We rent warehouse trucks by the month, and customers now want pallets stacked without a driver. We need a driverless counterbalanced pallet stacker that survives strangers, lorry transport and hard daily use.

1. Carry 1,200 kg at a 600 mm load centre and lift it 2,844 mm, reaching full height within 35 s.
2. Handle 1,200 × 1,000 mm pallets, entered lengthwise, with 95 mm free under the top deck. Accept our ISO 2328 class 2B forks, 1,200 × 100 × 40 mm.
3. Travel at 1 m/s between aisles and climb 4% ramps laden.
4. Pass a 2,500 mm doorway with forks down. Be no wider than the 1,000 mm pallet. Take at most 1,850 mm behind the forks' faces, with any hand control stowed.
5. Weigh no more than 2,500 kg unladen, the limit of our tail-lifts.
6. Use our 24 V, 300 Ah fleet battery: 288 kg, in a DIN 43535 tray 624 × 284 × 627 mm, lifted out from above. Work eight hours a day.
7. Charge at our docks without help. Their 100 A brushes meet the truck's left side, looking toward the forks. They are centred 370 mm above the floor and 96 mm apart vertically, plus on top.
8. Find its way with no wires or tape in the floor.
9. Share aisles with people. Stop for anyone in its path in either direction, with safety functions to PL d and stop buttons on both sides.
10. Let one person on foot drive it by hand, for loading and recovery.
11. Shrug off knocks at the rear. A worn drive wheel must be changeable at the customer's site without removing the drive unit.
12. Work indoors, dry, from 5 to 40 °C.
13. We expect to buy 200 a year. This is a middle-priced product: cost matters, but a truck off hire costs us more.

**Design reasoning**

## What the load does to the truck

The forks' faces stand 100 mm ahead of the front axle. The rated load therefore tips the truck with 1,200 × 0.70 = 840 kg m. I aim for about 1,380 kg m of righting moment. With a 1,080 mm wheelbase, (1,380 − 840) / 1.08 = 500 kg stays on the rear wheel, and 1,280 kg unladen.

The 1,850 mm length limit rules out a long tail, and the tail-lift rules out unlimited ballast. The weight must be dense and far back.

## Layout choices

| Choice | Taken | Rejected, and why |
|---|---|---|
| Mast | Two stages, 1,900 mm lowered | One stage: at full lift the upper carriage roller is 2,899 + 320 = 3,219 mm up, so the rail fails the doorway. Three stages: more rails, no need |
| Lift | Two rams outside the rails | One central ram of equal area: 50 mm bore, about 60 mm outside, with 55 mm free between cross bars and mast ties |
| Drive | One driven, steered rear wheel | Two driven front wheels: better laden grip, but two motors, gearboxes, brakes and drives |
| Front wheels | Two rollers a side on a rocking bogie | One roller a side: about 1,435 kg on a 1,000 kg roller |
| Ballast | Flame-cut steel | Cast iron: about 9% more volume for the same weight, plus a pattern |

From front to rear come mast, pump bay, crosswise battery, ballast slabs and drive. Two 60 mm slabs, four upper blocks and two lower blocks weigh 350 + 192 + 252 = about 794 kg.

## Lifting 2.8 m from a 1.9 m mast

Each ram has 1,432 mm of stroke. The control stops it 10 mm early, and two leaf chains double the remaining 1,422 mm to 2,844 mm; a stroke of 1,422 mm would leave the forks 20 mm short. Carriage and forks are estimated at 180 kg and the inner mast at 155 kg. The rams need (2 × 1,380 + 155) × 9.81 = 28.6 kN. Two 35 mm bores give 30.8 kN at 16 MPa and 34.6 kN at the 18 MPa relief setting.

- **Rods:** 30 mm diameter, about 1,472 mm exposed. Pinned at both ends they buckle at 38 kN, against 17.3 kN each.
- **Chains:** 1,380 × 9.81 / 2 = 6.8 kN each, on LH1044 chain rated at 67 kN.
- **Rollers:** the payload hangs 768 mm ahead of the chains, on rollers 320 mm apart. That is 1,200 × 9.81 × 0.768 / 0.32 / 2 = 14.1 kN each, about 15 kN with the carriage. The bearings are rated at 48 kN.
- **Rails:** 110 × 50 × 16 mm channel. The payload bends each with 4.5 kN m, or 59 MPa. Over 2.5 m that turns the carriage about 0.73°, so the forks are raked up 1°.

The mast bolts to the front wall through two ties 380 mm apart. Their bolts sit 30 mm from the side plates, so the wall bends over a short span.

## Driving and steering on one wheel

| Axis | Needed | Given |
|---|---|---|
| Traction, level | 2% of 3,370 kg = 661 N | 5.7 N m × 28 × 0.91 = 145 N m, 1,140 N at the tyre |
| Traction, 4% ramp | 6% of 3,370 kg = 1,984 N, 252 N m | 400 N m peak, for short climbs |
| Steering at standstill | 0.6 × 12.6 kN × 0.09 m / 4 = 170 N m | 1.27 × 40 × 5 × 0.85 = 215 N m |

The 254 mm wheel at 1.5 rev/s gives 1.2 m/s. Its gearbox may carry 1,500 kg. A four-point slewing ring carries the unit under a 20 mm plate. Two posts stop the steering 5° beyond its ±90° range.

Steered across, the wheel shows its bolts one at a time through a hole in the skirt. With the truck jacked, it drops out below.

## Seeing, stopping and being led by hand

A navigation scanner stands on a two-legged post, its head above the lowered mast. Two safety scanners under the rear guard's corners watch the rear and flanks; a third looks forward under the forks. Each safety device has its own lead to a PL d controller, the traction encoder's by way of the inverter. That controller alone feeds the contactors, brake and valve enables.

A hinged tiller serves hand driving. A gas spring raises it, and in hand driving the brake releases only between 25° and 75° from upright.

## Pieces for 200 trucks a year

This volume suits cut, folded and welded steel. Only the wheel stubs, with their deep roller pockets, justify a casting pattern.

| Family | Material | Process and what it asks |
|---|---|---|
| Side plates, floor, middle wall, skirt | S235 | Laser, bend, weld; flat blanks |
| Front wall, mast ties, cheeks, head plate | S355 | Laser, weld |
| Wheel stubs | Cast steel | Sand casting; 1.5° draft, milled pin seats |
| Ballast | S235 | Flame cut, drilled |
| Mast rails | S355 | Sawn channel, welded |
| Roller stubs | S355 | Turned |
| Pulleys and pins | C45 | Turned |
| Ram pistons and glands | Phosphor bronze | Turned |
| Hood, console | ABS | Thermoformed; draft, sawn rims |
| Lid, control box | DC01, 2 mm | Laser, fold |
| Tiller head | PA12 | Printed |

Forks, battery, motors, gearboxes, bearings, chains, pump, drives, computer and sensors are bought. Two small input/output boards are our own.

## Leads that must move

The motor's leads lie in a flat spiral, 600 mm long between two clamps, which winds and unwinds as the wheel steers. The carriage cable runs over a third mast pulley with a spring tensioner. Hoses of 75 mm least bend radius are laid at 85 mm.

## Building it and opening it again

1. Weld and paint the chassis; fit guard, bogies and slabs.
2. Lower in the drive unit, then pump, power panel and upper blocks; raise the lower blocks from below.
3. Assemble the mast flat, crane it in and bolt it from the pump bay.
4. Fit forks, post, control box, hood and tiller.
5. Lower in the battery; fit console and lid.

The lid opens 106°, so the battery lifts straight out. The hood comes off with four screws once the tiller is pulled down.

## Check against the brief

| Need | Verdict |
|---|---|
| 1,200 kg at 600 mm, 2,844 mm | Load: rams, chains and bearings suffice by the sums above, rail contact doesn't; stability at full lift has to be worked out, test due; lift met: 2 × (1,432 − 10) = 2,844 mm |
| Full lift in 35 s | 2,844 / 100 mm/s = 28 s, if the 2.5 ml pump turns at 2,310 rev/min before leakage; 35 s takes 1,880. Its motor's speed under load has to be confirmed |
| Pallet and forks | Pallet met: lowered tips reach 76 mm, under 95 mm. Class 2B forks hang on the bars, but need a duct for the tip sensors, so plain ones are missed. Question to the buyer: may each truck bring its own ducted pair? |
| 1 m/s | Met driverless, tiller first, with forks under 500 mm: 1.2 m/s; forks first limited to 0.6 m/s |
| 4% ramp | Enough torque for short climbs; grip and motor heating to be tested |
| Doorway 2,500 mm | Met: 2,221 mm |
| Width 1,000 mm | Met: 934 mm over the bogie pins |
| 1,850 mm behind forks | Met: 1,640 mm, tiller upright |
| 2,500 kg | Estimated 2,170 kg: ballast 794, battery 288, chassis 335, drive 130, mast and forks 470, the rest 155; to be weighed |
| Battery | Met: lifts out from above |
| Eight hours | To be tested: 7.2 kWh, fully drained, allows 900 W on average without charging; the average draw has to be worked out |
| Docks | Position met; brushes must reach 45 mm inside the truck's widest point. Charging also needs a coded tag on each dock and a battery manager on CAN: has the buyer both? |
| Navigation, people, PL d | Driverless travel forks first is barred with forks under 300 mm, except empty and fully down to enter a pallet. The front scanner then looks over their blades, but their shanks hide a strip outside each: people missed there; the rest to be tested and assessed. Stop buttons met: one at each end of the control box |
| Hand driving | Provided; to be tested |
| Rear knocks | Guard fitted; to be tested |
| Strangers, lorries, daily use | Lashing points aren't in the model yet and must be added; endurance to be tested |
| Wheel change | Possible, with the truck jacked and its own motor turning the wheel from bolt to bolt. This lifts its only braked wheel, so it needs a wheel kit, not yet drawn, with stands for 1,280 kg and roller chocks thin enough for the 14 mm under the wheel stubs. Its instructions must ask for empty forks at 300 mm, since their tips sink as the rear rises, chocks before jacking, stands before unbolting, and the isolator open while a socket is in |
| Indoor, 5 to 40 °C | To be tested |
| Middle price | Not costed; quotes for 200 a year are needed |

Open before release:

- Only one wheel brakes. Laden and forks first, stopping from 0.6 m/s takes an estimated 0.3 m. Down a 4% ramp it takes 0.6² / 2 / (0.56 − 0.39) = about 1.1 m, so driverless routes keep the load uphill, and the hand-driving instructions must ask the same. Both distances have to be measured and the scanners' fields set to them.
- With forks under 300 mm, they or the pallet can block the front scanner and hide someone ahead. The controller therefore bars driverless forks-first travel this low, except at 0.3 m/s with empty forks fully down to enter a pallet. Their tips, at 76 mm, then lie 125 − 76 = 49 mm under the scanner's window. Their shanks still stand in its view, 150 mm ahead of it and from 180 mm to either side. Outside them they hide the truck's path up to 467 × 150 / 180 = 389 mm ahead of the scanner, or 239 mm ahead of the forks' faces, where the pallet could crush a leg. Its field still leaves out the forks and that pallet, so whether it sees someone elsewhere close to them has to be tested. The rule costs the truck shelves under 300 mm; the buyer must say whether any are used.
- Above about 510 mm of fork lift, the inner mast enters the navigation scanner's view; steering by what remains in sight has to be proved.
- The stub noses stand 6 mm ahead of the forks' faces, so a floor-level pallet cannot touch those faces. Its centre then lies at 606 mm or more, beyond the rated 600: the noses must go back, or the rating be worked out anew.
- Roller contact reaches about 720 MPa on plain S355 rails, which start to yield near 1.67 × 355 = 593 MPa. They need a harder steel; track wear then needs an endurance test.

The buyer's answer on forks and the strips hidden by their shanks also hold up release. If the answer is no, tip sensing that needs no duct has to be worked out; the model below doesn't have it. Nor does it have a way to sense people in those strips, which has to be worked out in any case.

design.py (build123d, millimetres) builds the pieces and their assembly, and ends with product, the parts list, where each made piece names the folder of its shop programs. Its other words: bodies: what moves as one, the first standing still; joins: how the copies of a body hold; joints: a tree, each at 0 in the pose drawn; flexible: thin and springy; stops: copies that meet at the end of a range; loops: pins that close a linkage; couples: gears, screws, belts and cables; rolls: how it runs on the floor; cables: drawn only; order: each copy with the way it comes from, and how far; show: about six seconds of the product at work; along: threaded on before the wire is fixed; prop: only held or worked on; carries: the load of its use; yearly: how many are made in a year; spec: the ratings, loads, sizes and flows of such a product; drives: what moves each axis; tools: tool points with their payload; unit: two parts of one bought reducer or screw. Part 1 of 7:

FILE: design.py
"""Driverless counterbalanced pallet stacker, 1200 kg at 600 mm, 2844 mm of lift.

x runs from the front axle to the tiller, z up from the floor. AT holds the places of each piece's copies.
"""

import math
from bisect import bisect
from functools import cache
from itertools import accumulate

from build123d import *


# ---------------------------------------------------------------- main sizes
HALF, SIDE_T = 400, 8  # half the body's width
INSIDE = HALF - SIDE_T
SIDE_FRONT, SIDE_HIGH, SLOPE = 103, 620, 13  # the side plate's front edge, its height there and the deck's rise
SIDE_REAR, SIDE_R, LEAN = 1190, 145, 4  # its rear edge, upper corner and forward lean
FLOOR_Z, FLOOR_T = 50, 10
FLOOR = FLOOR_Z + FLOOR_T
FRONT_WALL, FRONT_WALL_T = 210, 12
MID_WALL, MID_WALL_T = 715, 20
DECK_Z, DECK_T, DECK_FRONT = 280, 15, 890  # the rear deck
SKIRT_Z, SKIRT_FRONT, SKIRT_R, SKIRT_TURN, NOSE_R = 30, 1160, 160, 73, 200
WHEELBASE, WHEEL_D, WHEEL_W = 1080, 254, 102
ROLLER_D, ROLLER_W, ROLLER_X, BOGIE_Z = 85, 80, 46, 72  # load rollers
RAIL_X, RAIL_W, RAIL_H, RAIL_T = 80, 110, 50, 16  # mast channel: its middle, depth, flange and wall
RAIL_FRONT, RAIL_REAR = RAIL_X - RAIL_W / 2, RAIL_X + RAIL_W / 2
OUTER_Y, INNER_Y = 335, 280  # outer faces of the rails' webs
OUTER_TOP, INNER_LENGTH, MAST_FOOT = 1850, 1845, 30
STROKE, RAM_OUT = 1432, 730  # the rams' stroke, and how far they stand out
RAM_X, RAM_Y, RAM_FOOT, ROD_D = 100, 366, 250, 30
FORK_FACE, FORK_DOWN, FORK_Y = -100, 55, 230
FORK_L, FORK_W, FORK_T, RAKE = 1200, 100, 40, 1
FORK_Z = FORK_DOWN + 2 * RAM_OUT
INNER_FOOT = MAST_FOOT + RAM_OUT
INNER_TOP = INNER_FOOT + INNER_LENGTH
POST_X, POST, POST_FOOT, POST_TOP, POST_R = 1010, 50, 745, 1960, 150
BOX_X, BOX_Z, BOX_DEEP, BOX_HIGH = 990, 1490, 166, 340
TILLER_X, HINGE_X, HINGE_Z, TILLER_DROP = 1360, 1345, 335, 85
PAYLOAD, LOAD_CENTRE = 1200, 600

UP, DOWN, AFT, FORE, FAR, NEAR = (0, 0, 1), (0, 0, -1), (1, 0, 0), (-1, 0, 0), (0, 1, 0), (0, -1, 0)
BOTH = (-1, 1)
CUT = Mode.SUBTRACT
PITCH = {3: 0.5, 4: 0.7, 5: 0.8, 6: 1, 8: 1.25, 10: 1.5, 12: 1.75, 16: 2}
CLEAR = {3: 3.4, 4: 4.5, 5: 5.5, 6: 6.6, 8: 9, 10: 11, 12: 13.5, 16: 17.5}
PANEL_HOLE, CABLE_HOLE, SOCKET_HOLE = 22.5, 24, 25  # IEC 60947-5-1 buttons and lamps; cable bushes; a socket wrench
SHIM_T = 2  # shims are picked from 1 to 4 thick, to suit each weldment
AT, STANDARD = {}, {}


# ---------------------------------------------------------------- places, sketches and features
def sin(degrees):
    return math.sin(math.radians(degrees))


def cos(degrees):
    return math.cos(math.radians(degrees))


def tan(degrees):
    return math.tan(math.radians(degrees))


def polar(r, degrees):
    return r * cos(degrees), r * sin(degrees)


def circle_of(pcd, count, first=0):
    return [polar(pcd / 2, first + 360 * k / count) for k in range(count)]


def grid(xs, ys):
    return [(x, y) for x in xs for y in ys]


def corners(dx, dy):
    return grid((-dx / 2, dx / 2), (-dy / 2, dy / 2))


def on(origin, z=UP, x=None):
    return Location(Plane(origin, x_dir=x, z_dir=z))


def side_on(y, x=0, z=0):
    """For a plate drawn in x and z: its thickness runs from y toward the viewer."""
    return on((x, y, z), NEAR, AFT)


def cross_on(x, y=0, z=0):
    """For a plate drawn in y and z: its thickness runs aft from x."""
    return on((x, y, z), AFT, FAR)


def point(place, x, y, z):
    return (place * Pos(x, y, z)).position


def outline(points, plane=Plane.XY):
    """A closed outline through (x, y) or (x, y, corner radius)."""
    area = sum(a[0] * b[1] - a[1] * b[0] for a, b in zip(points, [*points[1:], points[0]]))
    with BuildSketch(plane) as sketch:
        Polygon(*[p[:2] for p in (points if area > 0 else points[::-1])], align=None)
        for x, y, radius in [p for p in points if len(p) > 2]:
            fillet(sketch.vertices().sort_by_distance((x, y, 0))[0], radius)
    return sketch.sketch


def rectangle(x0, x1, y0, y1, r=0, plane=Plane.XY):
    return outline([(x, y, r) if r else (x, y) for x, y in ((x0, y0), (x1, y0), (x1, y1), (x0, y1))], plane)


def mirrored(points):
    """An outline from its half on the +x side."""
    return [*points, *[(-p[0], *p[1:]) for p in points[::-1] if p[0]]]


def swapped(points):
    return [(p[1], p[0], *p[2:]) for p in points]


def folded(path, t, plane=Plane.XZ):
    """The section of a folded sheet. The path is one skin, as (x, y, inside radius); the metal lies to its left."""
    ways = [(Vector(b[:2]) - Vector(a[:2])).normalized() for a, b in zip(path, path[1:])]
    under, over = [], []
    for p, a, b in zip(path, [ways[0], *ways], [*ways, ways[-1]]):
        q = Vector(p[:2]) + Vector(-a.Y - b.Y, a.X + b.X) * (t / (1 + a.dot(b)))
        left = a.cross(b).Z > 0
        under.append((*p[:2], p[2] + t * left) if len(p) > 2 else p)
        over.append((q.X, q.Y, p[2] + t * (not left)) if len(p) > 2 else (q.X, q.Y))
    return outline(under + over[::-1], plane)


def run(d, z0, z1, lead=0, tail=0):
    """One diameter of a turned profile, with chamfers at its ends (negative in a bore)."""
    start = [(d / 2 - lead, z0), (d / 2, z0 + abs(lead))] if lead else [(d / 2, z0)]
    return start + ([(d / 2, z1 - abs(tail)), (d / 2 - tail, z1)] if tail else [(d / 2, z1)])


def turned(outside, inside=None):
    """The half section of a round piece; both profiles run toward +z."""
    return outline(outside + (inside or [(0, outside[0][1]), (0, outside[-1][1])])[::-1], Plane.XZ)


def block(x0, x1, y0, y1, z0, z1, r=0, mode=Mode.ADD):
    extrude(rectangle(x0, x1, y0, y1, r, Plane.XY.offset(z0)), z1 - z0, dir=UP, mode=mode)


def rod(d, starts, way, length, mode=Mode.ADD):
    with Locations(*[on(start, way) for start in starts]):
        Cylinder(d / 2, length, align=(Align.CENTER, Align.CENTER, Align.MIN), mode=mode)


def post(d, z0, z1, places=((0, 0),), mode=Mode.ADD):
    rod(d, [(x, y, z0) for x, y in places], UP, z1 - z0, mode)


def holes(d, places, z0=-1, z1=250):
    post(d, z0, z1, places, CUT)


def blind(d, starts, way, depth):
    """Drilled holes with the drill's point."""
    rod(d, starts, way, depth, CUT)
    with Locations(*[on(Vector(start) + Vector(way) * depth, way) for start in starts]):
        Cone(d / 2, 0, d / 2 / tan(59), align=(Align.CENTER, Align.CENTER, Align.MIN), mode=CUT)


def tapped(d, starts, way, depth):
    """Blind threads, drilled three pitches deeper."""
    blind(round(d - PITCH[d] + 0.01, 1), starts, way, depth + 3 * PITCH[d])
    rod(d, starts, way, depth, CUT)


def hexagon(af, z0, z1, mode=Mode.ADD):
    extrude(outline(circle_of(af / cos(30), 6), Plane.XY.offset(z0)), z1 - z0, mode=mode)


def threads(d, starts, way, length, male=False, pitch=None):
    return [{"male": male, "d": d, "pitch": pitch or PITCH[d], "from": list(s), "to": list(Vector(s) + Vector(way) * length)} for s in starts]


@cache
def ring(bore, d, width):
    with BuildPart() as part:
        post(d, 0, width)
        holes(bore, [(0, 0)], 0, width)
    return part.part


# ---------------------------------------------------------------- standard parts
# Bolts are grade 8.8 and cap screws 12.9. Every thread in metal goes in with medium threadlocker.
CAP_HEAD = {3: (5.5, 2.5), 4: (7, 3), 5: (8.5, 4), 6: (10, 5), 8: (13, 6), 10: (16, 8), 12: (18, 10)}  # across, key
BUTTON_HEAD = {4: (7.6, 2.2, 2.5), 5: (9.5, 2.75, 3), 6: (10.5, 3.3, 4), 8: (14, 4.4, 5)}  # across, high, key
HEXAGON = {8: (13, 5.3, 6.8), 10: (16, 6.4, 8.4), 12: (18, 7.5, 10.8), 16: (24, 10, 14.8), 5: (8, 3.5, 4.7), 6: (10, 4, 5.2)}  # flats, head, nut
WASHER = {16: (17, 30, 3), 6: (6.4, 12, 1.6)}
HARD_WASHER = (10.5, 28, 4)  # DIN 6340
CLINCH = {5: (6.4, 8.7, 2), 6: (8.7, 11, 4)}  # shank, body, height
STANDOFF = {3: 4.2, 5: 7.1}


@cache
def standard(name):
    kind, size = name.split()
    d, length = ([float(v) for v in size.lstrip("M").split("x")] + [0])[:2]
    with BuildPart() as part:
        if kind in ("ISO4762", "ISO7380", "ISO4017", "ISO10642", "ISO4026", "TAPPING", "ROD"):
            post(d, -length, 0)
        if kind == "ISO4762":
            revolve(turned(run(CAP_HEAD[d][0], 0, d, 0, d / 10)), Axis.Z)
            hexagon(CAP_HEAD[d][1], 0.45 * d, d, CUT)
        elif kind == "ISO7380":
            across, high, key = BUTTON_HEAD[d]
            revolve(turned([(across / 2, 0), (across / 2, high, 0.8 * high)]), Axis.Z)
            hexagon(key, 0.4 * high, high, CUT)
        elif kind == "ISO4017":
            hexagon(HEXAGON[d][0], 0, HEXAGON[d][1])
        elif kind == "ISO10642":
            revolve(turned([(d / 2, -0.62 * d), (1.12 * d, 0)]), Axis.Z)
            hexagon(int(2 * d / 3), -0.4 * d, 0, CUT)
        elif kind == "ISO4026":
            hexagon(d / 2, -d / 2, 0, CUT)
        elif kind == "TAPPING":
            revolve(turned(run(6.6, 0, 2.9, 0, 1)), Axis.Z)
        elif kind in ("ISO4032", "ISO4035"):
            hexagon(HEXAGON[d][0], 0, HEXAGON[d][2] if kind == "ISO4032" else d / 2)
            holes(d, [(0, 0)])
        elif kind == "ISO7089":
            add(ring(*WASHER[d]))
        elif kind == "GLAND":
            revolve(turned(run(d, -8, 0) + run(19, 0, 3.5) + run(15.2, 3.5, 5.5) + run(21.2, 5.5, 25, 0, 3), run(10, -8, 25)), Axis.Z)
        elif kind == "CLINCH":
            revolve(turned(run(CLINCH[d][0], -0.9, 0) + run(CLINCH[d][1], 0, CLINCH[d][2]), run(d, -0.9, CLINCH[d][2])), Axis.Z)
        elif kind == "STANDOFF":
            add(ring(d, STANDOFF[d], length))
    return part.part


def fasten(name, kind, places):
    STANDARD[name], AT[name] = kind, places


def screws(place, spots, z, way=UP):
    """Places on a piece's face at height z, the heads toward way."""
    return [place * on((x, y, z), way) for x, y in spots]


def behind(places, t):
    """Places on the other face of a wall."""
    return [place * Pos(0, 0, -t) * Rot(180, 0, 0) for place in places]


def on_washers(name, kind, places):
    d = int(kind.split("M")[1].split("x")[0])
    fasten(f"{name} washer", f"ISO7089 M{d}", places)
    fasten(name, kind, [place * Pos(0, 0, WASHER[d][2]) for place in places])


CIRCLIP = {16: (15.2, 1, 2.2, 3.7), 20: (19, 1.2, 2.6, 4), 25: (23.9, 1.2, 3, 4.4), 35: (33, 1.5, 3.9, 5.6), 50: (47, 2, 5.1, 6.9)}  # DIN 471: groove, thickness, back, lugs


def circlip(shaft):
    groove, t, back, lug = CIRCLIP[shaft]
    with BuildPart() as part:
        post(groove + 1.5 * back, 0, t, [(-back / 4, 0)])
        block(0, groove / 2 + lug - 1.5, -lug - 1, lug + 1, 0, t, 1)
        holes(groove, [(0, 0)])
        block(0, groove, -1, 1, -1, 3, mode=CUT)
    return part.part


def bearing_inner(bore, d, width):  # a sealed bearing is drawn as two plain rings
    return ring(bore, bore + 8.6, width)


def bearing_outer(bore, d, width):
    with BuildPart() as part:
        revolve(turned(run(d, 0, width, 0.3, 0.3), run(bore + 8.7, 0, width)), Axis.Z)
    return part.part


# ---------------------------------------------------------------- lofted bodies
def loft_section(x, y0, y1, z0, z1, n, mid, side):
    """Half an outline across X at x, on that side of height mid. n: 2 an ellipse, 6 nearly square; (above, below)."""
    y, half, high, power = (y0 + y1) / 2, (y1 - y0) / 2, (z1 if side > 0 else z0) - mid, n[side < 0]
    turns = [k * math.pi / 400 for k in range(401)]
    rise = [abs(math.sin(t)) ** (2 / power) if 0 < k < 400 else 0 for k, t in enumerate(turns)]
    fine = [Vector(x, y + half * math.copysign(abs(math.cos(t)) ** (2 / power), math.cos(t)), mid + high * r) for t, r in zip(turns, rise)]
    along = [0, *accumulate((b - a).length for a, b in zip(fine, fine[1:]))]
    spots = [(bisect(along, s := along[-1] * k / 12) - 1, s) for k in range(1, 12)]
    points = [fine[0], *(fine[i] + (fine[i + 1] - fine[i]) * ((s - along[i]) / (along[i + 1] - along[i])) for i, s in spots), fine[-1]]
    ways = [Vector(0, 0, way * high).normalized() * (along[-1] / 12) for way in (1, -1)]
    return Wire([Edge.make_spline(points, ways, parameters=list(range(13)), scale=False), Edge.make_line((x, y0, mid), (x, y1, mid))])


def half_body(rows, n, mid, side, wall=0):
    """A smooth half solid along X through rows (x, half width, z0, z1). With wall: the room inside it, open past mid."""
    ends = {0: wall, len(rows) - 1: -wall}
    return Solid.make_loft([loft_section(x + ends.get(k, 0), wall - w, w - wall, z0 + wall, z1 - wall, n, mid - side * bool(wall), side) for k, (x, w, z0, z1) in enumerate(rows)])


# ---------------------------------------------------------------- chassis
DECK = on((SIDE_FRONT, 0, SIDE_HIGH), (-sin(SLOPE), 0, cos(SLOPE)), (cos(SLOPE), 0, sin(SLOPE)))  # along the side plates' top edges
LID_H, LID_FRONT, LID_REAR = 15, 122, 662  # in the deck's frame
SIDE_RUN = (SIDE_REAR - SIDE_FRONT - (SIDE_HIGH - DECK_Z) * tan(LEAN)) / (1 + tan(SLOPE) * tan(LEAN))
SIDE_CORNER = (SIDE_FRONT + SIDE_RUN, SIDE_HIGH + SIDE_RUN * tan(SLOPE))
SIDE_CENTRE = Vector(SIDE_CORNER) + Vector(polar(SIDE_R / sin((90 - SLOPE + LEAN) / 2), 225 + (SLOPE + LEAN) / 2))
SKIRT_CORNER = SIDE_REAR + SKIRT_R * tan(SKIRT_TURN / 2)
SKIRT_NOSE = SKIRT_CORNER + HALF / tan(SKIRT_TURN)
POST_BOLTS = grid((POST_X - 17, POST_X + 17), (673, 725))
POST_CABLE_Z = 778
GUARD_BOLT_X, GUARD_BOLT_Y, GUARD_BOLT_Z = 1100, 190, 165
TIE_H = 120
TIE_HOLES, TIE_Z = corners(2 * (INSIDE - 30), 64), (FLOOR + TIE_H / 2, 500)  # the mast's bolts sit close to the side plates, and its lower tie stands on the floor plate
TIE_BOLTS = [(y, z + up) for z in TIE_Z for y, up in TIE_HOLES]
SLAB_BOLTS = grid((-100, 100), (150, 430))
BLOCK_BOLT_X, BLOCK_BOLT_Y = (1000, 1170), 330
DRIVE_BOLT_X, DRIVE_BOLT_Y = (930, 1080, 1225), 200
SWIVEL_LUG_W = 24
HOUSING_SCREWS, HOUSING_SUNK = grid((-SWIVEL_LUG_W / 2 - CAP_HEAD[8][0] / 2,), (-52, 52)), grid((25,), (-51, 51))  # the first two heads stop the tiller's swivel
DECK_CABLE = (1268, 70)
SCANNER_SCREWS, FRONT_SCANNER_X = corners(56, 56), 50
BATTERY_L, BATTERY_W, BATTERY_H = 624, 284, 627  # DIN 43535 tray
BATTERY_X = MID_WALL - BATTERY_W / 2
CLAMP_Y, CLAMP_BOLT_Z = 200, 722
CHARGE_X, CHARGE_Z, CHARGE_SIZE, CHARGE_T = 940, 370, 175, 20  # the charging plate on the near side
CHARGE_SCREWS, CHARGE_STUDS = corners(144, 152), grid((-35,), (48, -48))  # plus above minus
DOCK_SWITCH = (-10, 0)  # reads the dock's coded tag through the plate
WINDOW_Y, WINDOW_Z, WINDOW_W, WINDOW_H, WINDOW_R = 345, 690, 64, 80, 18
PORT_Z, LOOM_Y, LOOM_Z, LOW_CABLE = RAM_FOOT + 25, 290, 595, (100, 175)
TEE_Y, TEE_Z = 120, 330
PACK_X, PACK_Y, PACK_Z, PACK_FACE, PACK_HOLES = 324, -40, 382, 67, 82
SCANNER_CABLE_Y = 85


def skirt_face(y, z):
    """A place on the outside of the skirt's straight flank, with z outward."""
    side = math.copysign(1, y)
    return on((SKIRT_NOSE - abs(y) / tan(SKIRT_TURN), y, z), (sin(SKIRT_TURN), side * cos(SKIRT_TURN), 0), UP)


def body_plan(front, grow):
    """The outline of the body's rear in plan, grown by so much."""
    corner, nose = SKIRT_CORNER + grow * tan(SKIRT_TURN / 2), SKIRT_NOSE + grow / sin(SKIRT_TURN)
    return outline(swapped(mirrored([(HALF + grow, front), (HALF + grow, corner, SKIRT_R + grow), (0, nose, NOSE_R + grow)])))


@cache
def make_side_plate():
    with BuildPart() as part:
        extrude(outline([(SIDE_FRONT, FLOOR_Z), (850, FLOOR_Z), (1050, SKIRT_Z), (SKIRT_FRONT, SKIRT_Z), (SKIRT_FRONT, DECK_Z), (SIDE_REAR, DECK_Z),
                         (*SIDE_CORNER, SIDE_R), (SIDE_FRONT, SIDE_HIGH)]), SIDE_T)
        holes(CLEAR[8], POST_BOLTS)
        holes(CABLE_HOLE, [(POST_X, POST_CABLE_Z)])
        holes(CLEAR[10], [(GUARD_BOLT_X, GUARD_BOLT_Z)])
    return part.part


@cache
def make_charging_side_plate():
    with BuildPart() as part:
        add(make_side_plate())
        holes(6, [(CHARGE_X + x, CHARGE_Z + z) for x, z in CHARGE_SCREWS])
        holes(CABLE_HOLE, [(CHARGE_X + x, CHARGE_Z + z) for x, z in (*CHARGE_STUDS, DOCK_SWITCH)])
    return part.part


AT["Side plate"], AT["Charging side plate"] = [side_on(HALF)], [side_on(-INSIDE)]


@cache
def make_floor_plate():  # the rails pass it, and a tongue carries the front scanner
    notch, ear = RAIL_REAR + 10, SIDE_FRONT + 4
    with BuildPart() as part:
        extrude(outline(swapped(mirrored([(45, FRONT_SCANNER_X - 42, 10), (45, notch, 10), (OUTER_Y + 5, notch, 5), (OUTER_Y + 5, ear), (INSIDE, ear), (INSIDE, DECK_FRONT - 5)]))), FLOOR_T)
        holes(CLEAR[5], [(FRONT_SCANNER_X + x, y) for x, y in SCANNER_SCREWS])
    return part.part


AT["Floor plate"] = [Pos(0, 0, FLOOR_Z)]


@cache
def make_front_wall():
    with BuildPart() as part:
        block(-INSIDE, INSIDE, FLOOR, 642, 0, FRONT_WALL_T)
        holes(CLEAR[16], TIE_BOLTS)
        holes(CABLE_HOLE, [(-RAM_Y, PORT_Z), (RAM_Y, PORT_Z), (-LOOM_Y, LOOM_Z), (LOOM_Y, LOOM_Z), LOW_CABLE])
        holes(8, [(TEE_Y, TEE_Z)])
        block(-45, 45, 615, 632, -1, 20, 3, CUT)  # takes the lid's latch
    return part.part


AT["Front wall"] = [cross_on(FRONT_WALL)]


@cache
def make_middle_wall():
    with BuildPart() as part:
        block(-INSIDE, INSIDE, FLOOR, 748, 0, MID_WALL_T)
        for side in BOTH:
            block(side * WINDOW_Y - WINDOW_W / 2, side * WINDOW_Y + WINDOW_W / 2, WINDOW_Z - WINDOW_H / 2, WINDOW_Z + WINDOW_H / 2, -1, 30, WINDOW_R, CUT)
        holes(16, SLAB_BOLTS)
        holes(10, grid((-CLAMP_Y, CLAMP_Y), (CLAMP_BOLT_Z,)))
    return part.part


AT["Middle wall"] = [cross_on(MID_WALL)]


@cache
def make_rear_deck():
    with BuildPart() as part:
        extrude(body_plan(DECK_FRONT, -SIDE_T), DECK_T)
        block(800, 1240, -170, 170, -1, 20, 30, CUT)  # the drive's well
        holes(CLEAR[16], grid(BLOCK_BOLT_X, (-BLOCK_BOLT_Y, BLOCK_BOLT_Y)))
        holes(12, grid(DRIVE_BOLT_X, (-DRIVE_BOLT_Y, DRIVE_BOLT_Y)))
        holes(80.6, [(TILLER_X, 0)])
        holes(8, [(TILLER_X + x, y) for x, y in HOUSING_SCREWS + HOUSING_SUNK])
        holes(CABLE_HOLE, grid(DECK_CABLE[:1], (-DECK_CABLE[1], DECK_CABLE[1])))
    return part.part


AT["Rear deck"] = [Pos(0, 0, DECK_Z - DECK_T)]
SKIRT_AT = skirt_face(GUARD_BOLT_Y, DECK_Z) * Rot(0, 180, 0) * Rot(0, 0, 90)  # the far flank lies flat


@cache
def skirt_blank():
    flat = SKIRT_AT.inverse()
    plan = [(SKIRT_FRONT, -HALF), (SKIRT_CORNER, -HALF, SKIRT_R - SIDE_T), (SKIRT_NOSE, 0, NOSE_R - SIDE_T), (SKIRT_CORNER, HALF, SKIRT_R - SIDE_T), (SKIRT_FRONT, HALF)]
    with BuildPart() as part:
        extrude(folded(plan, SIDE_T, Plane(flat * Pos(0, 0, SKIRT_Z))), DECK_Z - SKIRT_Z, dir=Plane(flat).z_dir)
        for side in BOTH:
            for d, y in ((CLEAR[10], GUARD_BOLT_Y), (CABLE_HOLE, SCANNER_CABLE_Y)):
                face = Plane(flat * skirt_face(side * y, GUARD_BOLT_Z))
                rod(d, [face.origin + face.z_dir], -face.z_dir, SIDE_T + 2, CUT)
    return part.part


WHEEL_PCD = 100
WHEEL_ACCESS = Plane(SKIRT_AT.inverse() * on((SKIRT_NOSE - NOSE_R / sin(SKIRT_TURN) + NOSE_R, 0, (WHEEL_D - WHEEL_PCD) / 2), FORE))


@cache
def make_skirt():
    with BuildPart() as part:
        add(skirt_blank())
        rod(SOCKET_HOLE, [WHEEL_ACCESS.origin], WHEEL_ACCESS.z_dir, SIDE_T + 2, CUT)  # steered across, the wheel is unbolted through here and drops out of the jacked truck
    return part.part


AT["Skirt"] = [SKIRT_AT]

STUB_NOSE, STUB_TAIL, STUB_LOW, STUB_HIGH, STUB_OUT, STUB_IN, STUB_DRAFT = -106, 310, 14, 110, 65, 63, 1.5
POCKET_X, POCKET_TOP, POCKET_W, BOGIE_PIN_D = 93, 94, 108, 20
SEAT_HALF, SEAT_DEPTH, SEAT_R = 18, 2, 10  # flats for the pin's head and circlip, milled in one set-up
SEAT_OUT, SEAT_IN = STUB_OUT - SEAT_DEPTH, STUB_IN - SEAT_DEPTH


def stub_outside():
    """The near wheel stub without its pocket: y is up, z outward from the side plate's face."""
    nose = [(STUB_NOSE, STUB_HIGH, 55), (STUB_NOSE, STUB_LOW, 14)]
    with BuildPart() as part:
        extrude(outline([*nose, (200, STUB_LOW, 300), (STUB_TAIL, 30, 14), (STUB_TAIL, 72, 14), (115, STUB_HIGH, 200)]), STUB_OUT, taper=STUB_DRAFT)
        extrude(outline([(-200, 0), (340, 0), (340, 8), (170, STUB_OUT, 300), (-200, STUB_OUT)], Plane.XZ), 200, both=True, mode=Mode.INTERSECT)
        crown = part.faces().filter_by(lambda f: f.normal_at().Z > 0.7)
        fillet([e for e in part.edges() if sum(any(e.is_same(g) for g in f.edges()) for f in crown) == 1], 11)
        extrude(outline([*nose, (SIDE_FRONT, STUB_LOW, 8), (SIDE_FRONT, STUB_HIGH, 8)]), -STUB_IN, taper=STUB_DRAFT)
        fillet(part.faces().sort_by(Axis.Z)[0].edges(), 5)
    return part.part


def stub_pocket(low=0):
    with BuildPart() as part:
        extrude(outline(mirrored([(POCKET_X, low), (POCKET_X, POCKET_TOP, 30)]), Plane.XY.offset(1)), POCKET_W / 2, both=True)
        fillet([e for face in part.faces().filter_by(Plane.XY) for e in face.edges() if e.center().Y > low + 1], 3)
    return part.part


@cache
def make_wheel_stub_near():
    with BuildPart() as part:
        add(stub_outside())
        add(stub_pocket(), mode=CUT)
        for z in (SEAT_OUT, -SEAT_IN):
            extrude(rectangle(-SEAT_HALF - SEAT_R, SEAT_HALF + SEAT_R, z, 2 * z, SEAT_R, Plane.XZ.offset(SEAT_HALF - BOGIE_Z)), STUB_HIGH, dir=FAR, mode=CUT)
        holes(BOGIE_PIN_D, [(0, BOGIE_Z)], -100)
    return part.part


@cache
def make_wheel_stub_far():
    return mirror(make_wheel_stub_near(), Plane.XY)


AT["Wheel stub near"], AT["Wheel stub far"] = [side_on(-HALF)], [side_on(HALF)]


@cache
def make_corner_cap():
    with BuildPart() as part:
        block(34, LID_FRONT - 3, -30, 30, 0, LID_H, 3)
    return part.part


AT["Corner cap"] = [DECK * Pos(0, side * (HALF - 30), 0) for side in BOTH]
RAIL_BAR_W, HINGE_Y, HINGE_HOLES = 40, 250, (-18, 18)
LID_HINGE = LID_REAR + 2
HINGE_LEAF = 22  # from the hinge's axis to its screws


@cache
def make_hinge_rail():
    with BuildPart() as part:
        block(-RAIL_BAR_W / 2, RAIL_BAR_W / 2, -HALF, HALF, 0, LID_H)
        holes(6, [(0, side * HINGE_Y + y) for side in BOTH for y in HINGE_HOLES])
    return part.part


AT["Hinge rail"] = [DECK * Pos(LID_HINGE + HINGE_LEAF, 0, 0)]


@cache
def make_pack_bracket():
    with BuildPart() as part:
        extrude(outline([(FRONT_WALL + FRONT_WALL_T - PACK_X, -35), (65, -35, 10), (65, 25, 10), (FRONT_WALL + FRONT_WALL_T - PACK_X, 60)]), 10)
        holes(CLEAR[10], grid((-PACK_HOLES / 2, PACK_HOLES / 2), (0,)))
    return part.part


AT["Pack bracket"] = [side_on(PACK_Y - PACK_FACE, PACK_X, PACK_Z)]


def angle(leg, t):
    return outline([(0, 0), (leg, 0), (leg, t), (t, t), (t, leg), (0, leg)])


STOP_ANGLE = (40, 4, 150)


@cache
def make_battery_stop():
    with BuildPart() as part:
        extrude(angle(*STOP_ANGLE[:2]), STOP_ANGLE[2])
    return part.part


AT["Battery stop"] = [on((MID_WALL - BATTERY_W - 1, y - STOP_ANGLE[2] / 2, FLOOR), FAR, FORE) for y in (-230, 230)] + [
    on((BATTERY_X - side * STOP_ANGLE[2] / 2, side * (BATTERY_L / 2 + 1), FLOOR), (side, 0, 0), (0, side, 0)) for side in BOTH]

# ---------------------------------------------------------------- bogies
BOGIE_Y, AXLE_Z, LINK_T, BOGIE_ROCK = HALF + 1, ROLLER_D / 2, 10, 4
B6204, B6305, B61910 = (20, 47, 14), (25, 62, 17), (50, 72, 12)
LINK_TOE = 55  # the link's top corners meet the pocket's roof at the end of its rocking
LINK_TOP = (POCKET_TOP - BOGIE_Z - LINK_TOE * sin(BOGIE_ROCK)) / cos(BOGIE_ROCK)
LINK_IN, CORE_D = ROLLER_W / 2 + 1, 60
ROLLERS = [(x, side * BOGIE_Y) for side in BOTH for x in (-ROLLER_X, ROLLER_X)]


@cache
def make_bogie_link():
    low = AXLE_Z - BOGIE_Z
    with BuildPart() as part:
        extrude(outline(mirrored([(ROLLER_X + 20, low - 20, 18), (ROLLER_X + 20, low + 15, 20), (LINK_TOE, LINK_TOP)])), LINK_T)
        holes(18, [(-ROLLER_X, low), (ROLLER_X, low)])
        holes(23, [(0, 0)])
    return part.part


AT["Bogie link"] = [side_on(side * BOGIE_Y + y, 0, BOGIE_Z) for side in BOTH for y in (-LINK_IN, LINK_IN + LINK_T)]
AT["Link bush"] = AT["Bogie link"]
BOGIE_SHIM_T = 2.8  # stacked to suit each cast pocket, for 0.2 of play a side
AT["Bogie shim"] = [side_on(side * BOGIE_Y + y, 0, BOGIE_Z) for side in BOTH for y in (BOGIE_SHIM_T - POCKET_W / 2, POCKET_W / 2)]
AXLE_END, AXLE_SHOULDER = LINK_IN + LINK_T, ROLLER_W / 2 - B6204[2]
ROLLER_AXLE = (run(18.04, -AXLE_END, -LINK_IN, 0.6) + run(20.01, -LINK_IN, -AXLE_SHOULDER, 0.4) + run(25, -AXLE_SHOULDER, AXLE_SHOULDER)
               + run(20.01, AXLE_SHOULDER, LINK_IN, 0, 0.4) + run(18.04, LINK_IN, AXLE_END, 0, 0.6), None)  # the links stop on its shoulders, and the pocket keeps them on
BOGIE_PIN = (run(BOGIE_PIN_D - 0.04, -SEAT_IN - 4, -SEAT_IN - 1.5, 0.6) + run(19, -SEAT_IN - 1.5, -SEAT_IN - 0.2) + run(BOGIE_PIN_D - 0.04, -SEAT_IN - 0.2, SEAT_OUT - 9) + run(BOGIE_PIN_D + 0.04, SEAT_OUT - 8, SEAT_OUT)
             + run(25, SEAT_OUT, SEAT_OUT + 4, 0, 1), None)


@cache
def round_piece(outside, inside):
    with BuildPart() as part:
        revolve(turned(list(outside), inside and list(inside)), Axis.Z)
    return part.part


def revolved(profile):
    return round_piece(tuple(profile[0]), profile[1] and tuple(profile[1]))


def make_link_bush():
    return ring(20, 23, LINK_T)


def make_bogie_shim():
    return ring(20.2, 28, BOGIE_SHIM_T)


def make_roller_axle():
    return revolved(ROLLER_AXLE)


def make_bogie_pin():
    return revolved(BOGIE_PIN)


@cache
def make_bogie_clip():
    return circlip(20)


def make_load_roller():
    return revolved((run(ROLLER_D, -ROLLER_W / 2, ROLLER_W / 2, 3, 3), run(CORE_D, -ROLLER_W / 2, ROLLER_W / 2)))


def make_roller_core():
    half = ROLLER_W / 2
    return revolved((run(CORE_D, -half, half), run(46.98, -half, -AXLE_SHOULDER, -0.5) + run(41, -AXLE_SHOULDER, AXLE_SHOULDER) + run(46.98, AXLE_SHOULDER, half, 0, -0.5)))


def make_roller_bearing_inner():
    return bearing_inner(*B6204)


@cache
def make_roller_bearing_outer():
    return bearing_outer(*B6204)


def make_roller_shim():
    return ring(20.2, 28, 1)


AT["Roller axle"] = AT["Load roller"] = AT["Roller core"] = [side_on(y, x, AXLE_Z) for x, y in ROLLERS]
AT["Roller bearing inner"] = AT["Roller bearing outer"] = [place * Pos(0, 0, z) for place in AT["Load roller"] for z in (AXLE_SHOULDER, -ROLLER_W / 2)]
AT["Roller shim"] = [place * Pos(0, 0, z) for place in AT["Load roller"] for z in (ROLLER_W / 2, -LINK_IN)]
AT["Bogie pin"] = [on((0, side * HALF, BOGIE_Z), (0, side, 0)) for side in BOTH]
AT["Bogie clip"] = [place * Pos(0, 0, -SEAT_IN - 1.4) for place in AT["Bogie pin"]]

# ---------------------------------------------------------------- ballast and battery
# The truck gives 1380 kg m about its front axle: 15% of its laden weight stays on the braked wheel, which holds it on a 5% ramp; 1280 kg stand on it unladen.
SLAB_T, SLAB_W, SLAB_TOP, SLAB_EYES = 60, 760, 550, 350
UPPER_T, LOWER_T, SKIRT_GAP = 150, 200, 20
LOWER_Z, UPPER_TOP = DECK_Z - DECK_T - LOWER_T, DECK_Z + 2 * UPPER_T
SLAB_X = [MID_WALL + MID_WALL_T + k * SLAB_T for k in range(2)]
BLOCK_BOLTS, BLOCK_THREAD = grid(BLOCK_BOLT_X, (BLOCK_BOLT_Y,)), 32
DIN_L, DIN_SCREWS, BALLAST_RAIL = 200, grid((0,), (-90, 90)), (1095, 255)  # the safety controller's rail lies on the far upper block


@cache
def make_ballast_slab():
    with BuildPart() as part:
        extrude(outline(mirrored([(SLAB_W / 2 - 15, FLOOR), (SLAB_W / 2, FLOOR + 15), (SLAB_W / 2, SLAB_TOP, 10)])), SLAB_T)
        holes(CLEAR[16], SLAB_BOLTS)
        tapped(10, [(side * SLAB_EYES, SLAB_TOP, SLAB_T / 2) for side in BOTH], NEAR, 20)  # for lifting eyes, then for the power panel
    return part.part


@cache
def make_upper_ballast():  # cut to the hood's shoulder; the near blocks are turned over
    with BuildPart() as part:
        extrude(outline([(955, 229, 10), (1265, 229, 10), (1265, 295, 30), (1185, 372, 30), (955, 372, 10)]), UPPER_T)
        holes(CLEAR[16], BLOCK_BOLTS)
        tapped(4, [(BALLAST_RAIL[0] + x, BALLAST_RAIL[1], UPPER_T) for _, x in DIN_SCREWS], DOWN, 8)
    return part.part


@cache
def make_lower_ballast():  # follows the skirt round the wheel's well; the near one is turned over
    front, well, inner, gap = DECK_FRONT + 5, 1245, DRIVE_BOLT_Y + 14, SCANNER_CABLE_Y + 20
    flank = lambda y: SKIRT_NOSE - SKIRT_GAP / sin(SKIRT_TURN) - y / tan(SKIRT_TURN)
    bolt = Plane(skirt_face(GUARD_BOLT_Y, GUARD_BOLT_Z - LOWER_Z))
    with BuildPart() as part:
        extrude(outline([(front, inner, 10), (well, inner, 20), (well, gap, 10), (flank(gap), gap, 10), (flank(HALF - SKIRT_GAP), HALF - SKIRT_GAP, SKIRT_R - SKIRT_GAP), (front, HALF - SKIRT_GAP, 10)]), LOWER_T)
        for z, way in ((0, UP), (LOWER_T, DOWN)):
            tapped(16, [(x, y, z) for x, y in BLOCK_BOLTS], way, BLOCK_THREAD)
        rod(SOCKET_HOLE, [(GUARD_BOLT_X, HALF, bolt.origin.Z)], NEAR, 200, CUT)  # a socket reaches the guard's bolts through these
        rod(SOCKET_HOLE, [bolt.origin], -bolt.z_dir, 200, CUT)
    return part.part


def on_both_sides(z, t):
    return [Pos(0, 0, z + t) * Rot(180, 0, 0), Pos(0, 0, z)]


AT["Ballast slab"] = [cross_on(x) for x in SLAB_X]
AT["Upper ballast"] = on_both_sides(DECK_Z, UPPER_T) + on_both_sides(DECK_Z + UPPER_T, UPPER_T)
AT["Lower ballast"] = on_both_sides(LOWER_Z, LOWER_T)
on_washers("Slab bolt", "ISO4017 M16x140", screws(AT["Ballast slab"][-1], SLAB_BOLTS, SLAB_T))
BALLAST_STUDS = screws(Pos(), grid(BLOCK_BOLT_X, (-BLOCK_BOLT_Y, BLOCK_BOLT_Y)), UPPER_TOP)
fasten("Ballast bolt", "ROD M16x365", [place * Pos(0, 0, 24) for place in BALLAST_STUDS])
on_washers("Ballast nut", "ISO4032 M16", BALLAST_STUDS)
SOCKET_AT, SOCKET_SCREWS, POLE_H = (54, -40), grid((-14.3, 14.3), (0,)), 24  # the connector lies in the open on the battery's cover
BATTERY_POLES, BATTERY_SIGNAL = [(SOCKET_AT[0] + x, 110) for x in (14, -14)], (0, -200)  # plus, minus; the manager's plug


@cache
def make_battery():
    x, y = BATTERY_W / 2, BATTERY_L / 2
    with BuildPart() as part:
        block(-x, x, -y, y, 0, BATTERY_H, 4)
        for side in BOTH:
            extrude(outline([(side * (x - 12), 0), (side * x, 0), (side * x, 12)], Plane.XZ), BATTERY_L, both=True, mode=CUT)  # the tray's folded edges
            block(-40, 40, side * (y - 36), side * (y - 8), BATTERY_H - 60, BATTERY_H, 6, CUT)  # pockets for the lifting hooks
            rod(30, [(0, side * y, BATTERY_H - 30)], (0, -side, 0), 10, CUT)
        post(26, BATTERY_H, BATTERY_H + POLE_H, BATTERY_POLES)
        post(15, BATTERY_H, BATTERY_H + 20, [BATTERY_SIGNAL])
        holes(6, [(SOCKET_AT[0] + u, SOCKET_AT[1]) for u, _ in SOCKET_SCREWS], BATTERY_H - 13, BATTERY_H)
    return part.part


STRIP_L, STRIP_W, STRIP_T, STRIP_SUNK, STRIP_STUD, CHARGE_BOSS, CHARGE_SEAT = 150, 35, 5, 3, 40, 14, 13
DOCK_THREAD, DOCK_NOSE, DOCK_TAIL = 18, 16, 40  # M18 x 1
# A brass nut holds each contact in the plate. The lug is clamped on it by a second nut and a spring washer, with no plastic in their grip.
PALM_T, BARREL_AT, BARREL_H, LUG_WASHER = 3, 21, 30, (10.5, 23, 2.5)


@cache
def make_charging_plate():
    half = CHARGE_SIZE / 2
    with BuildPart() as part:
        extrude(outline(mirrored([(half, 0), (half, CHARGE_T - 6), (STRIP_L / 2 + 2, CHARGE_T)]), Plane.XZ), half, both=True)  # the dock's brushes ride up its ends
        post(CABLE_HOLE - 1, -CHARGE_BOSS, 0, CHARGE_STUDS)  # insulate the studs from the side plate
        for _, y in CHARGE_STUDS:
            block(-STRIP_L / 2, STRIP_L / 2, y - STRIP_W / 2, y + STRIP_W / 2, CHARGE_T - STRIP_SUNK, CHARGE_T, 3, CUT)
        holes(10, CHARGE_STUDS, -CHARGE_BOSS)
        holes(CLEAR[6], CHARGE_SCREWS)
        holes(11, CHARGE_SCREWS, CHARGE_SEAT)
        holes(DOCK_THREAD, [DOCK_SWITCH], 0, DOCK_NOSE + 1.5)
    return part.part


@cache
def make_charging_contact():
    with BuildPart() as part:
        block(-STRIP_L / 2, STRIP_L / 2, -STRIP_W / 2, STRIP_W / 2, CHARGE_T - STRIP_SUNK, CHARGE_T - STRIP_SUNK + STRIP_T, 3)
        chamfer(part.faces().sort_by(Axis.Z)[-1].edges(), STRIP_T - STRIP_SUNK)
        post(10, -STRIP_STUD, CHARGE_T - STRIP_SUNK, [(CHARGE_STUDS[0][0], 0)])
    return part.part


@cache
def make_cable_lug():
    with BuildPart() as part:
        block(-12, BARREL_AT + 7, -10, 10, 0, PALM_T, 6)
        post(12.5, PALM_T, BARREL_H, [(BARREL_AT, 0)])
        holes(10.5, [(0, 0)])
    return part.part


def make_lug_washer():  # drawn pressed flat
    return ring(*LUG_WASHER)


def make_dock_switch():
    return revolved((run(DOCK_THREAD, -DOCK_NOSE, 0, 1) + run(22, 0, 12) + run(DOCK_THREAD, 12, DOCK_TAIL - 12) + run(15, DOCK_TAIL - 12, DOCK_TAIL), None))


AT["Charging plate"] = [side_on(-HALF, CHARGE_X, CHARGE_Z)]
AT["Charging contact"] = [AT["Charging plate"][0] * Pos(0, y) for _, y in CHARGE_STUDS]
fasten("Charging screw", "ISO4762 M6x20", screws(AT["Charging plate"][0], CHARGE_SCREWS, CHARGE_SEAT))
fasten("Contact nut", "ISO4032 M10", screws(AT["Charging plate"][0], CHARGE_STUDS, -CHARGE_BOSS, DOWN))
AT["Cable lug"] = [AT["Charging plate"][0] * on((x, y, -CHARGE_BOSS - HEXAGON[10][2]), DOWN, (0, -y, 0)) for x, y in CHARGE_STUDS]
AT["Lug washer"] = [place * Pos(0, 0, PALM_T) for place in AT["Cable lug"]]
fasten("Lug nut", "ISO4032 M10", [place * Pos(0, 0, LUG_WASHER[2]) for place in AT["Lug washer"]])
AT["Dock switch"] = screws(AT["Charging plate"][0], [DOCK_SWITCH], 0, DOWN)
AT["Battery"] = [Pos(BATTERY_X, 0, FLOOR)]
BATTERY_TOP = FLOOR + BATTERY_H


@cache
def make_battery_clamp():
    with BuildPart() as part:
        extrude(folded([(52, 0), (0, 0, 4), (0, 34)][::-1], 4), 25, both=True)
        holes(CLEAR[10], [(CLAMP_BOLT_Z - BATTERY_TOP, 0)])
    return part.part


AT["Battery clamp"] = [on((MID_WALL, side * CLAMP_Y, BATTERY_TOP), FORE, UP) for side in BOTH]
fasten("Clamp bolt", "ISO4017 M10x20", [s for place in AT["Battery clamp"] for s in screws(place, [(CLAMP_BOLT_Z - BATTERY_TOP, 0)], 4)])

# ---------------------------------------------------------------- drive and steering
DRIVE = Pos(WHEELBASE, 0, 0)
WHEEL = side_on(0, WHEELBASE, WHEEL_D / 2)  # z toward the viewer
HELICAL_RATIO, BEVEL_RATIO, COUNTER_Y = 3.5, 8, 72
MODULE, RING_TEETH, PINION_TEETH, BACKLASH, PINION_ANGLE = 3, 100, 20, 0.2, 50
PINION_AT = polar(MODULE * (RING_TEETH + PINION_TEETH) / 2, PINION_ANGLE)
GEAR_Z, GEAR_T, NECK_D, NECK_TOP = 285, 25, 190, 380
PLATE_Z, PLATE_T, PLATE_X, PLATE_Y, PLATE_BORE, RECESS = 350, 20, (-178, 165), 225, 244, 3
SLEW_D, SLEW_RACE, SLEW_H, INNER_PCD = 310, 250, 34, 222
SLEW_LOW, SLEW_TOP = GEAR_Z + GEAR_T, PLATE_Z + RECESS
INNER_SCREWS, OUTER_SCREWS = circle_of(INNER_PCD, 6), circle_of(284, 8, PINION_ANGLE + 22.5)
BRAKE_PCD = 112
MOTOR_SCREWS, BRAKE_SCREWS, ENCODER_SCREWS = circle_of(168, 4, 45), circle_of(BRAKE_PCD, 3), circle_of(68, 2, 90)
MOTOR_TOP, BRAKE_H, MOTOR_SHAFT = 590, 42, 24
BRAKE_KEY, BRAKE_KEY_Z, DISC_Z, ENCODER_FLAT = (8, 7, 20), 14, (8, 15), 4  # DIN 6885 A; the disc lies between the brake's flange and its armature
WHEEL_BOLTS, HUB_WEB, TYRE_BORE = circle_of(WHEEL_PCD, 5), 16, 165.1  # press-on tyre 10 x 4 x 6 1/2
SERVO_NOSE, SERVO_SCREWS, SERVO_TOP = 44, circle_of(76, 4), 225
STEER_LIMIT, LUG_R, LUG_W, STOP_D = 90, 162, 24, 20
STEER_STOPS = [polar(LUG_R, side * (180 - STEER_LIMIT - 5 - math.degrees(math.asin((LUG_W + STOP_D) / 2 / LUG_R)))) for side in BOTH]
SWITCH_SCREWS = grid((0,), (-11, 11))
PLATE_TOP = PLATE_Z + PLATE_T
SERVO = DRIVE * Pos(*PINION_AT, PLATE_TOP) * Rot(0, 0, PINION_ANGLE)
PINION_Z, PINION_W, PINION_BORE, KEY_W, KEY_L = GEAR_Z - 2, GEAR_T + 4, 20, 6, 25
# The motor's leads lie in a flat spiral, 600 long between two clamps; steering only winds it up or lets it out.
# One clamp stands on two posts on the power panel, the other on a bracket on the motor's end shield.
CLAMP_BORE, CLAMP_L, CLAMP_W, CLAMP_H, CLAMP_SCREWS = 28, 59, 30, 42, grid((-20, 20), (0,))  # DIN 3015-1, size 4
PAD_R, PAD_Z, PAD_W, PAD_H, PAD_SCREWS, PAD_THREAD = 76, 568, 34, 24, grid((0,), (-10, 10)), 12
LOOP_Z, LOOP_BRACKET_W, LOOP_BRACKET_T = 649, 40, 6
LOOP_R, LOOP_ANGLE = (165, PAD_R + LOOP_BRACKET_T + CLAMP_H / 2), (225, 480)  # at the frame's clamp, and at the head's
CLAMP_UP = LOOP_Z - PAD_Z
MOTOR_PAD = Rot(0, 0, LOOP_ANGLE[1]) * on((PAD_R, 0, PAD_Z), AFT, UP)
PAD_HOLES = [point(MOTOR_PAD, x, y, 0) for x, y in PAD_SCREWS]


def involute(teeth):
    """The outline of a spur gear with a tooth on +x."""
    pitch = MODULE * teeth / 2
    base, tip, root = pitch * cos(20), pitch + MODULE, pitch - 1.25 * MODULE
    roll = lambda r: math.degrees(math.sqrt((r / base) ** 2 - 1) - math.acos(base / r)) if r > base else 0
    half = lambda r: 90 / teeth - math.degrees(BACKLASH / 2 / pitch) + roll(pitch) - roll(r)
    low = max(base, root)
    radii = [low + (tip - low) * (k / 4) ** 1.5 for k in range(5)]
    edges = []
    for k in range(teeth):
        at = lambda r, side, k=k: Vector(polar(r, 360 * k / teeth + side * half(r)))
        edges += [Edge.make_spline([at(r, side) for r in radii]) for side in BOTH] + [Edge.make_line(at(tip, -1), at(tip, 1)), Edge.make_line(at(root, 1), at(root, -1, k + 1))]
        edges += [Edge.make_line(at(root, side), at(low, side)) for side in BOTH if low > root]
    return Face(Wire(edges))


@cache
def make_drive_bar():
    with BuildPart() as part:
        block(*PLATE_X, -25, 25, 0, PLATE_Z - DECK_Z)
        holes(CLEAR[12], [(x - WHEELBASE, 0) for x in DRIVE_BOLT_X])
    return part.part


def drive_plate_blank():
    with BuildPart() as part:
        block(*PLATE_X, -PLATE_Y, PLATE_Y, 0, PLATE_T, 12)
        holes(PLATE_BORE, [(0, 0)])
        holes(SERVO_NOSE, [PINION_AT])
    return part.part


DRIVE_BOLTS = grid([x - WHEELBASE for x in DRIVE_BOLT_X], (-DRIVE_BOLT_Y, DRIVE_BOLT_Y))


@cache
def make_drive_plate():
    with BuildPart() as part:
        add(drive_plate_blank())
        holes(SLEW_D + 0.2, [(0, 0)], -1, RECESS)  # pilots the slewing ring
        holes(CLEAR[12], DRIVE_BOLTS)
        holes(CLEAR[8], OUTER_SCREWS)
        holes(10, STEER_STOPS)
        tapped(6, [point(DRIVE.inverse() * SERVO, x, y, -PLATE_Z) for x, y in SERVO_SCREWS], DOWN, 10)
        tapped(4, [(x - LUG_R, y, PLATE_T) for x, y in SWITCH_SCREWS], DOWN, 9)
    return part.part


AT["Drive bar"] = [DRIVE * Pos(0, side * DRIVE_BOLT_Y, DECK_Z) for side in BOTH]
AT["Drive plate"] = [DRIVE * Pos(0, 0, PLATE_Z)]
fasten("Drive bolt", "ISO4762 M12x110", screws(DRIVE, DRIVE_BOLTS, PLATE_TOP))


def raceway(gap):
    r, z = SLEW_RACE / 2 + gap, (SLEW_LOW + SLEW_TOP) / 2
    return [(r, z - 6), (r + 6, z), (r, z + 6)]


@cache
def make_slewing_ring_inner():
    with BuildPart() as part:
        revolve(turned([(SLEW_RACE / 2, SLEW_LOW), *raceway(0), (SLEW_RACE / 2, SLEW_LOW + SLEW_H)], run(NECK_D + 0.1, SLEW_LOW, SLEW_LOW + SLEW_H, -1, -1)), Axis.Z)
        holes(CLEAR[8], INNER_SCREWS, 0, 400)
    return part.part


@cache
def make_slewing_ring_outer():
    r = SLEW_RACE / 2 + 0.06
    with BuildPart() as part:
        revolve(turned(run(SLEW_D, SLEW_TOP - SLEW_H, SLEW_TOP, 1, 1), [(r, SLEW_TOP - SLEW_H), *raceway(0.06), (r, SLEW_TOP)]), Axis.Z)
        holes(8, OUTER_SCREWS, SLEW_TOP - 18, SLEW_TOP)
    return part.part

RING_BLANK = (run(MODULE * (RING_TEETH + 2), 0, GEAR_T), run(NECK_D + 0.1, 0, GEAR_T, -1, -1))
PINION_BLANK = (run(MODULE * (PINION_TEETH + 2), 0, PINION_W), run(PINION_BORE, 0, PINION_W, -0.6, -0.6))


@cache
def make_ring_gear():
    with BuildPart() as part:
        extrude(involute(RING_TEETH), GEAR_T, dir=UP)
        revolve(turned(RING_BLANK[1]), Axis.Z, mode=CUT)
        holes(CLEAR[8], circle_of(INNER_PCD, 6, -PINION_ANGLE))
    return part.part


@cache
def make_steering_pinion():
    with BuildPart() as part:
        extrude(involute(PINION_TEETH), PINION_W, dir=UP)
        revolve(turned(PINION_BLANK[1]), Axis.Z, mode=CUT)
        block(0, PINION_BORE / 2 + 2.8, -KEY_W / 2, KEY_W / 2, -1, 40, mode=CUT)  # DIN 6885 keyway
    return part.part


PINION = DRIVE * Pos(*PINION_AT, PINION_Z) * Rot(0, 0, PINION_ANGLE + 180 + 180 / PINION_TEETH)
AT["Slewing ring inner"] = AT["Slewing ring outer"] = [DRIVE]
AT["Ring gear"] = [DRIVE * Pos(0, 0, GEAR_Z) * Rot(0, 0, PINION_ANGLE)]
AT["Steering pinion"] = [PINION]
fasten("Inner ring screw", "ISO4762 M8x75", screws(DRIVE, INNER_SCREWS, SLEW_LOW + SLEW_H))
fasten("Outer ring screw", "ISO4762 M8x30", screws(DRIVE, OUTER_SCREWS, PLATE_TOP))
SHAFT_SHOULDER = PINION_Z + PINION_W


@cache
def make_steering_motor():
    with BuildPart() as part:
        revolve(turned(run(SERVO_NOSE - 0.05, SHAFT_SHOULDER + 6 - PLATE_TOP, 0, 1) + run(90, 0, 8) + run(60, 8, 85)), Axis.Z)  # planetary stage
        block(-30, 30, -30, 30, 85, SERVO_TOP - 35, 6)
        post(56, SERVO_TOP - 35, SERVO_TOP)  # absolute encoder
        post(18, SERVO_TOP, SERVO_TOP + 12, [(-12, 0), (12, 0)])  # power and encoder sockets
        holes(28.1, [(0, 0)], -100, 20)
        holes(CLEAR[6], SERVO_SCREWS, -1, 9)
    return part.part


def slot_sketch(length, width, turn=0):
    with BuildSketch() as sketch:
        SlotOverall(length, width, rotation=turn)
    return sketch.sketch


@cache
def make_pinion_key():
    with BuildPart() as part:
        extrude(Plane.YZ.offset(PINION_BORE / 2 - 3.5) * Pos(0, PINION_W / 2) * slot_sketch(KEY_L, KEY_W, 90), KEY_W, dir=AFT)
    return part.part


@cache
def make_steering_shaft():
    key = make_pinion_key()
    with BuildPart() as part:
        revolve(turned(run(PINION_BORE - 0.02, 0.5, PINION_W, 0.6) + run(28, PINION_W, PLATE_TOP + 19.9 - PINION_Z)), Axis.Z)
        add(key, mode=CUT)
        holes(6, [(0, 0)], 0, 16.5)
    return part.part


def make_pinion_washer():
    return ring(6.4, 26, 3)


AT["Steering motor"], AT["Steering shaft"], AT["Pinion key"], AT["Pinion washer"] = [SERVO], [PINION], [PINION], [PINION * Pos(0, 0, -3)]
fasten("Pinion screw", "ISO4762 M6x16", screws(PINION, [(0, 0)], -3, DOWN))
fasten("Servo screw", "ISO4762 M6x16", screws(SERVO, SERVO_SCREWS, 8))


def gear_train(play=0):
    """The half sections of the gearbox's input, countershaft and output, grown by play."""
    steps = (((36, GEAR_Z - 18, GEAR_Z - 4), (48, GEAR_Z - 4, GEAR_Z + 16), (40, GEAR_Z + 16, NECK_TOP - 6)),
             ((18, 195, 215), (14, 215, GEAR_Z - 18), (107, GEAR_Z - 18, GEAR_Z - 4)),
             ((50, -115, -98), (160, -98, -82), (50, -82, -16)))
    return [[turned(run(d + 2 * play, z0 - play, z1 + play)) for d, z0, z1 in shaft] for shaft in steps]


GEAR_AXES = (Pos(), Pos(0, COUNTER_Y, 0), DRIVE.inverse() * WHEEL)
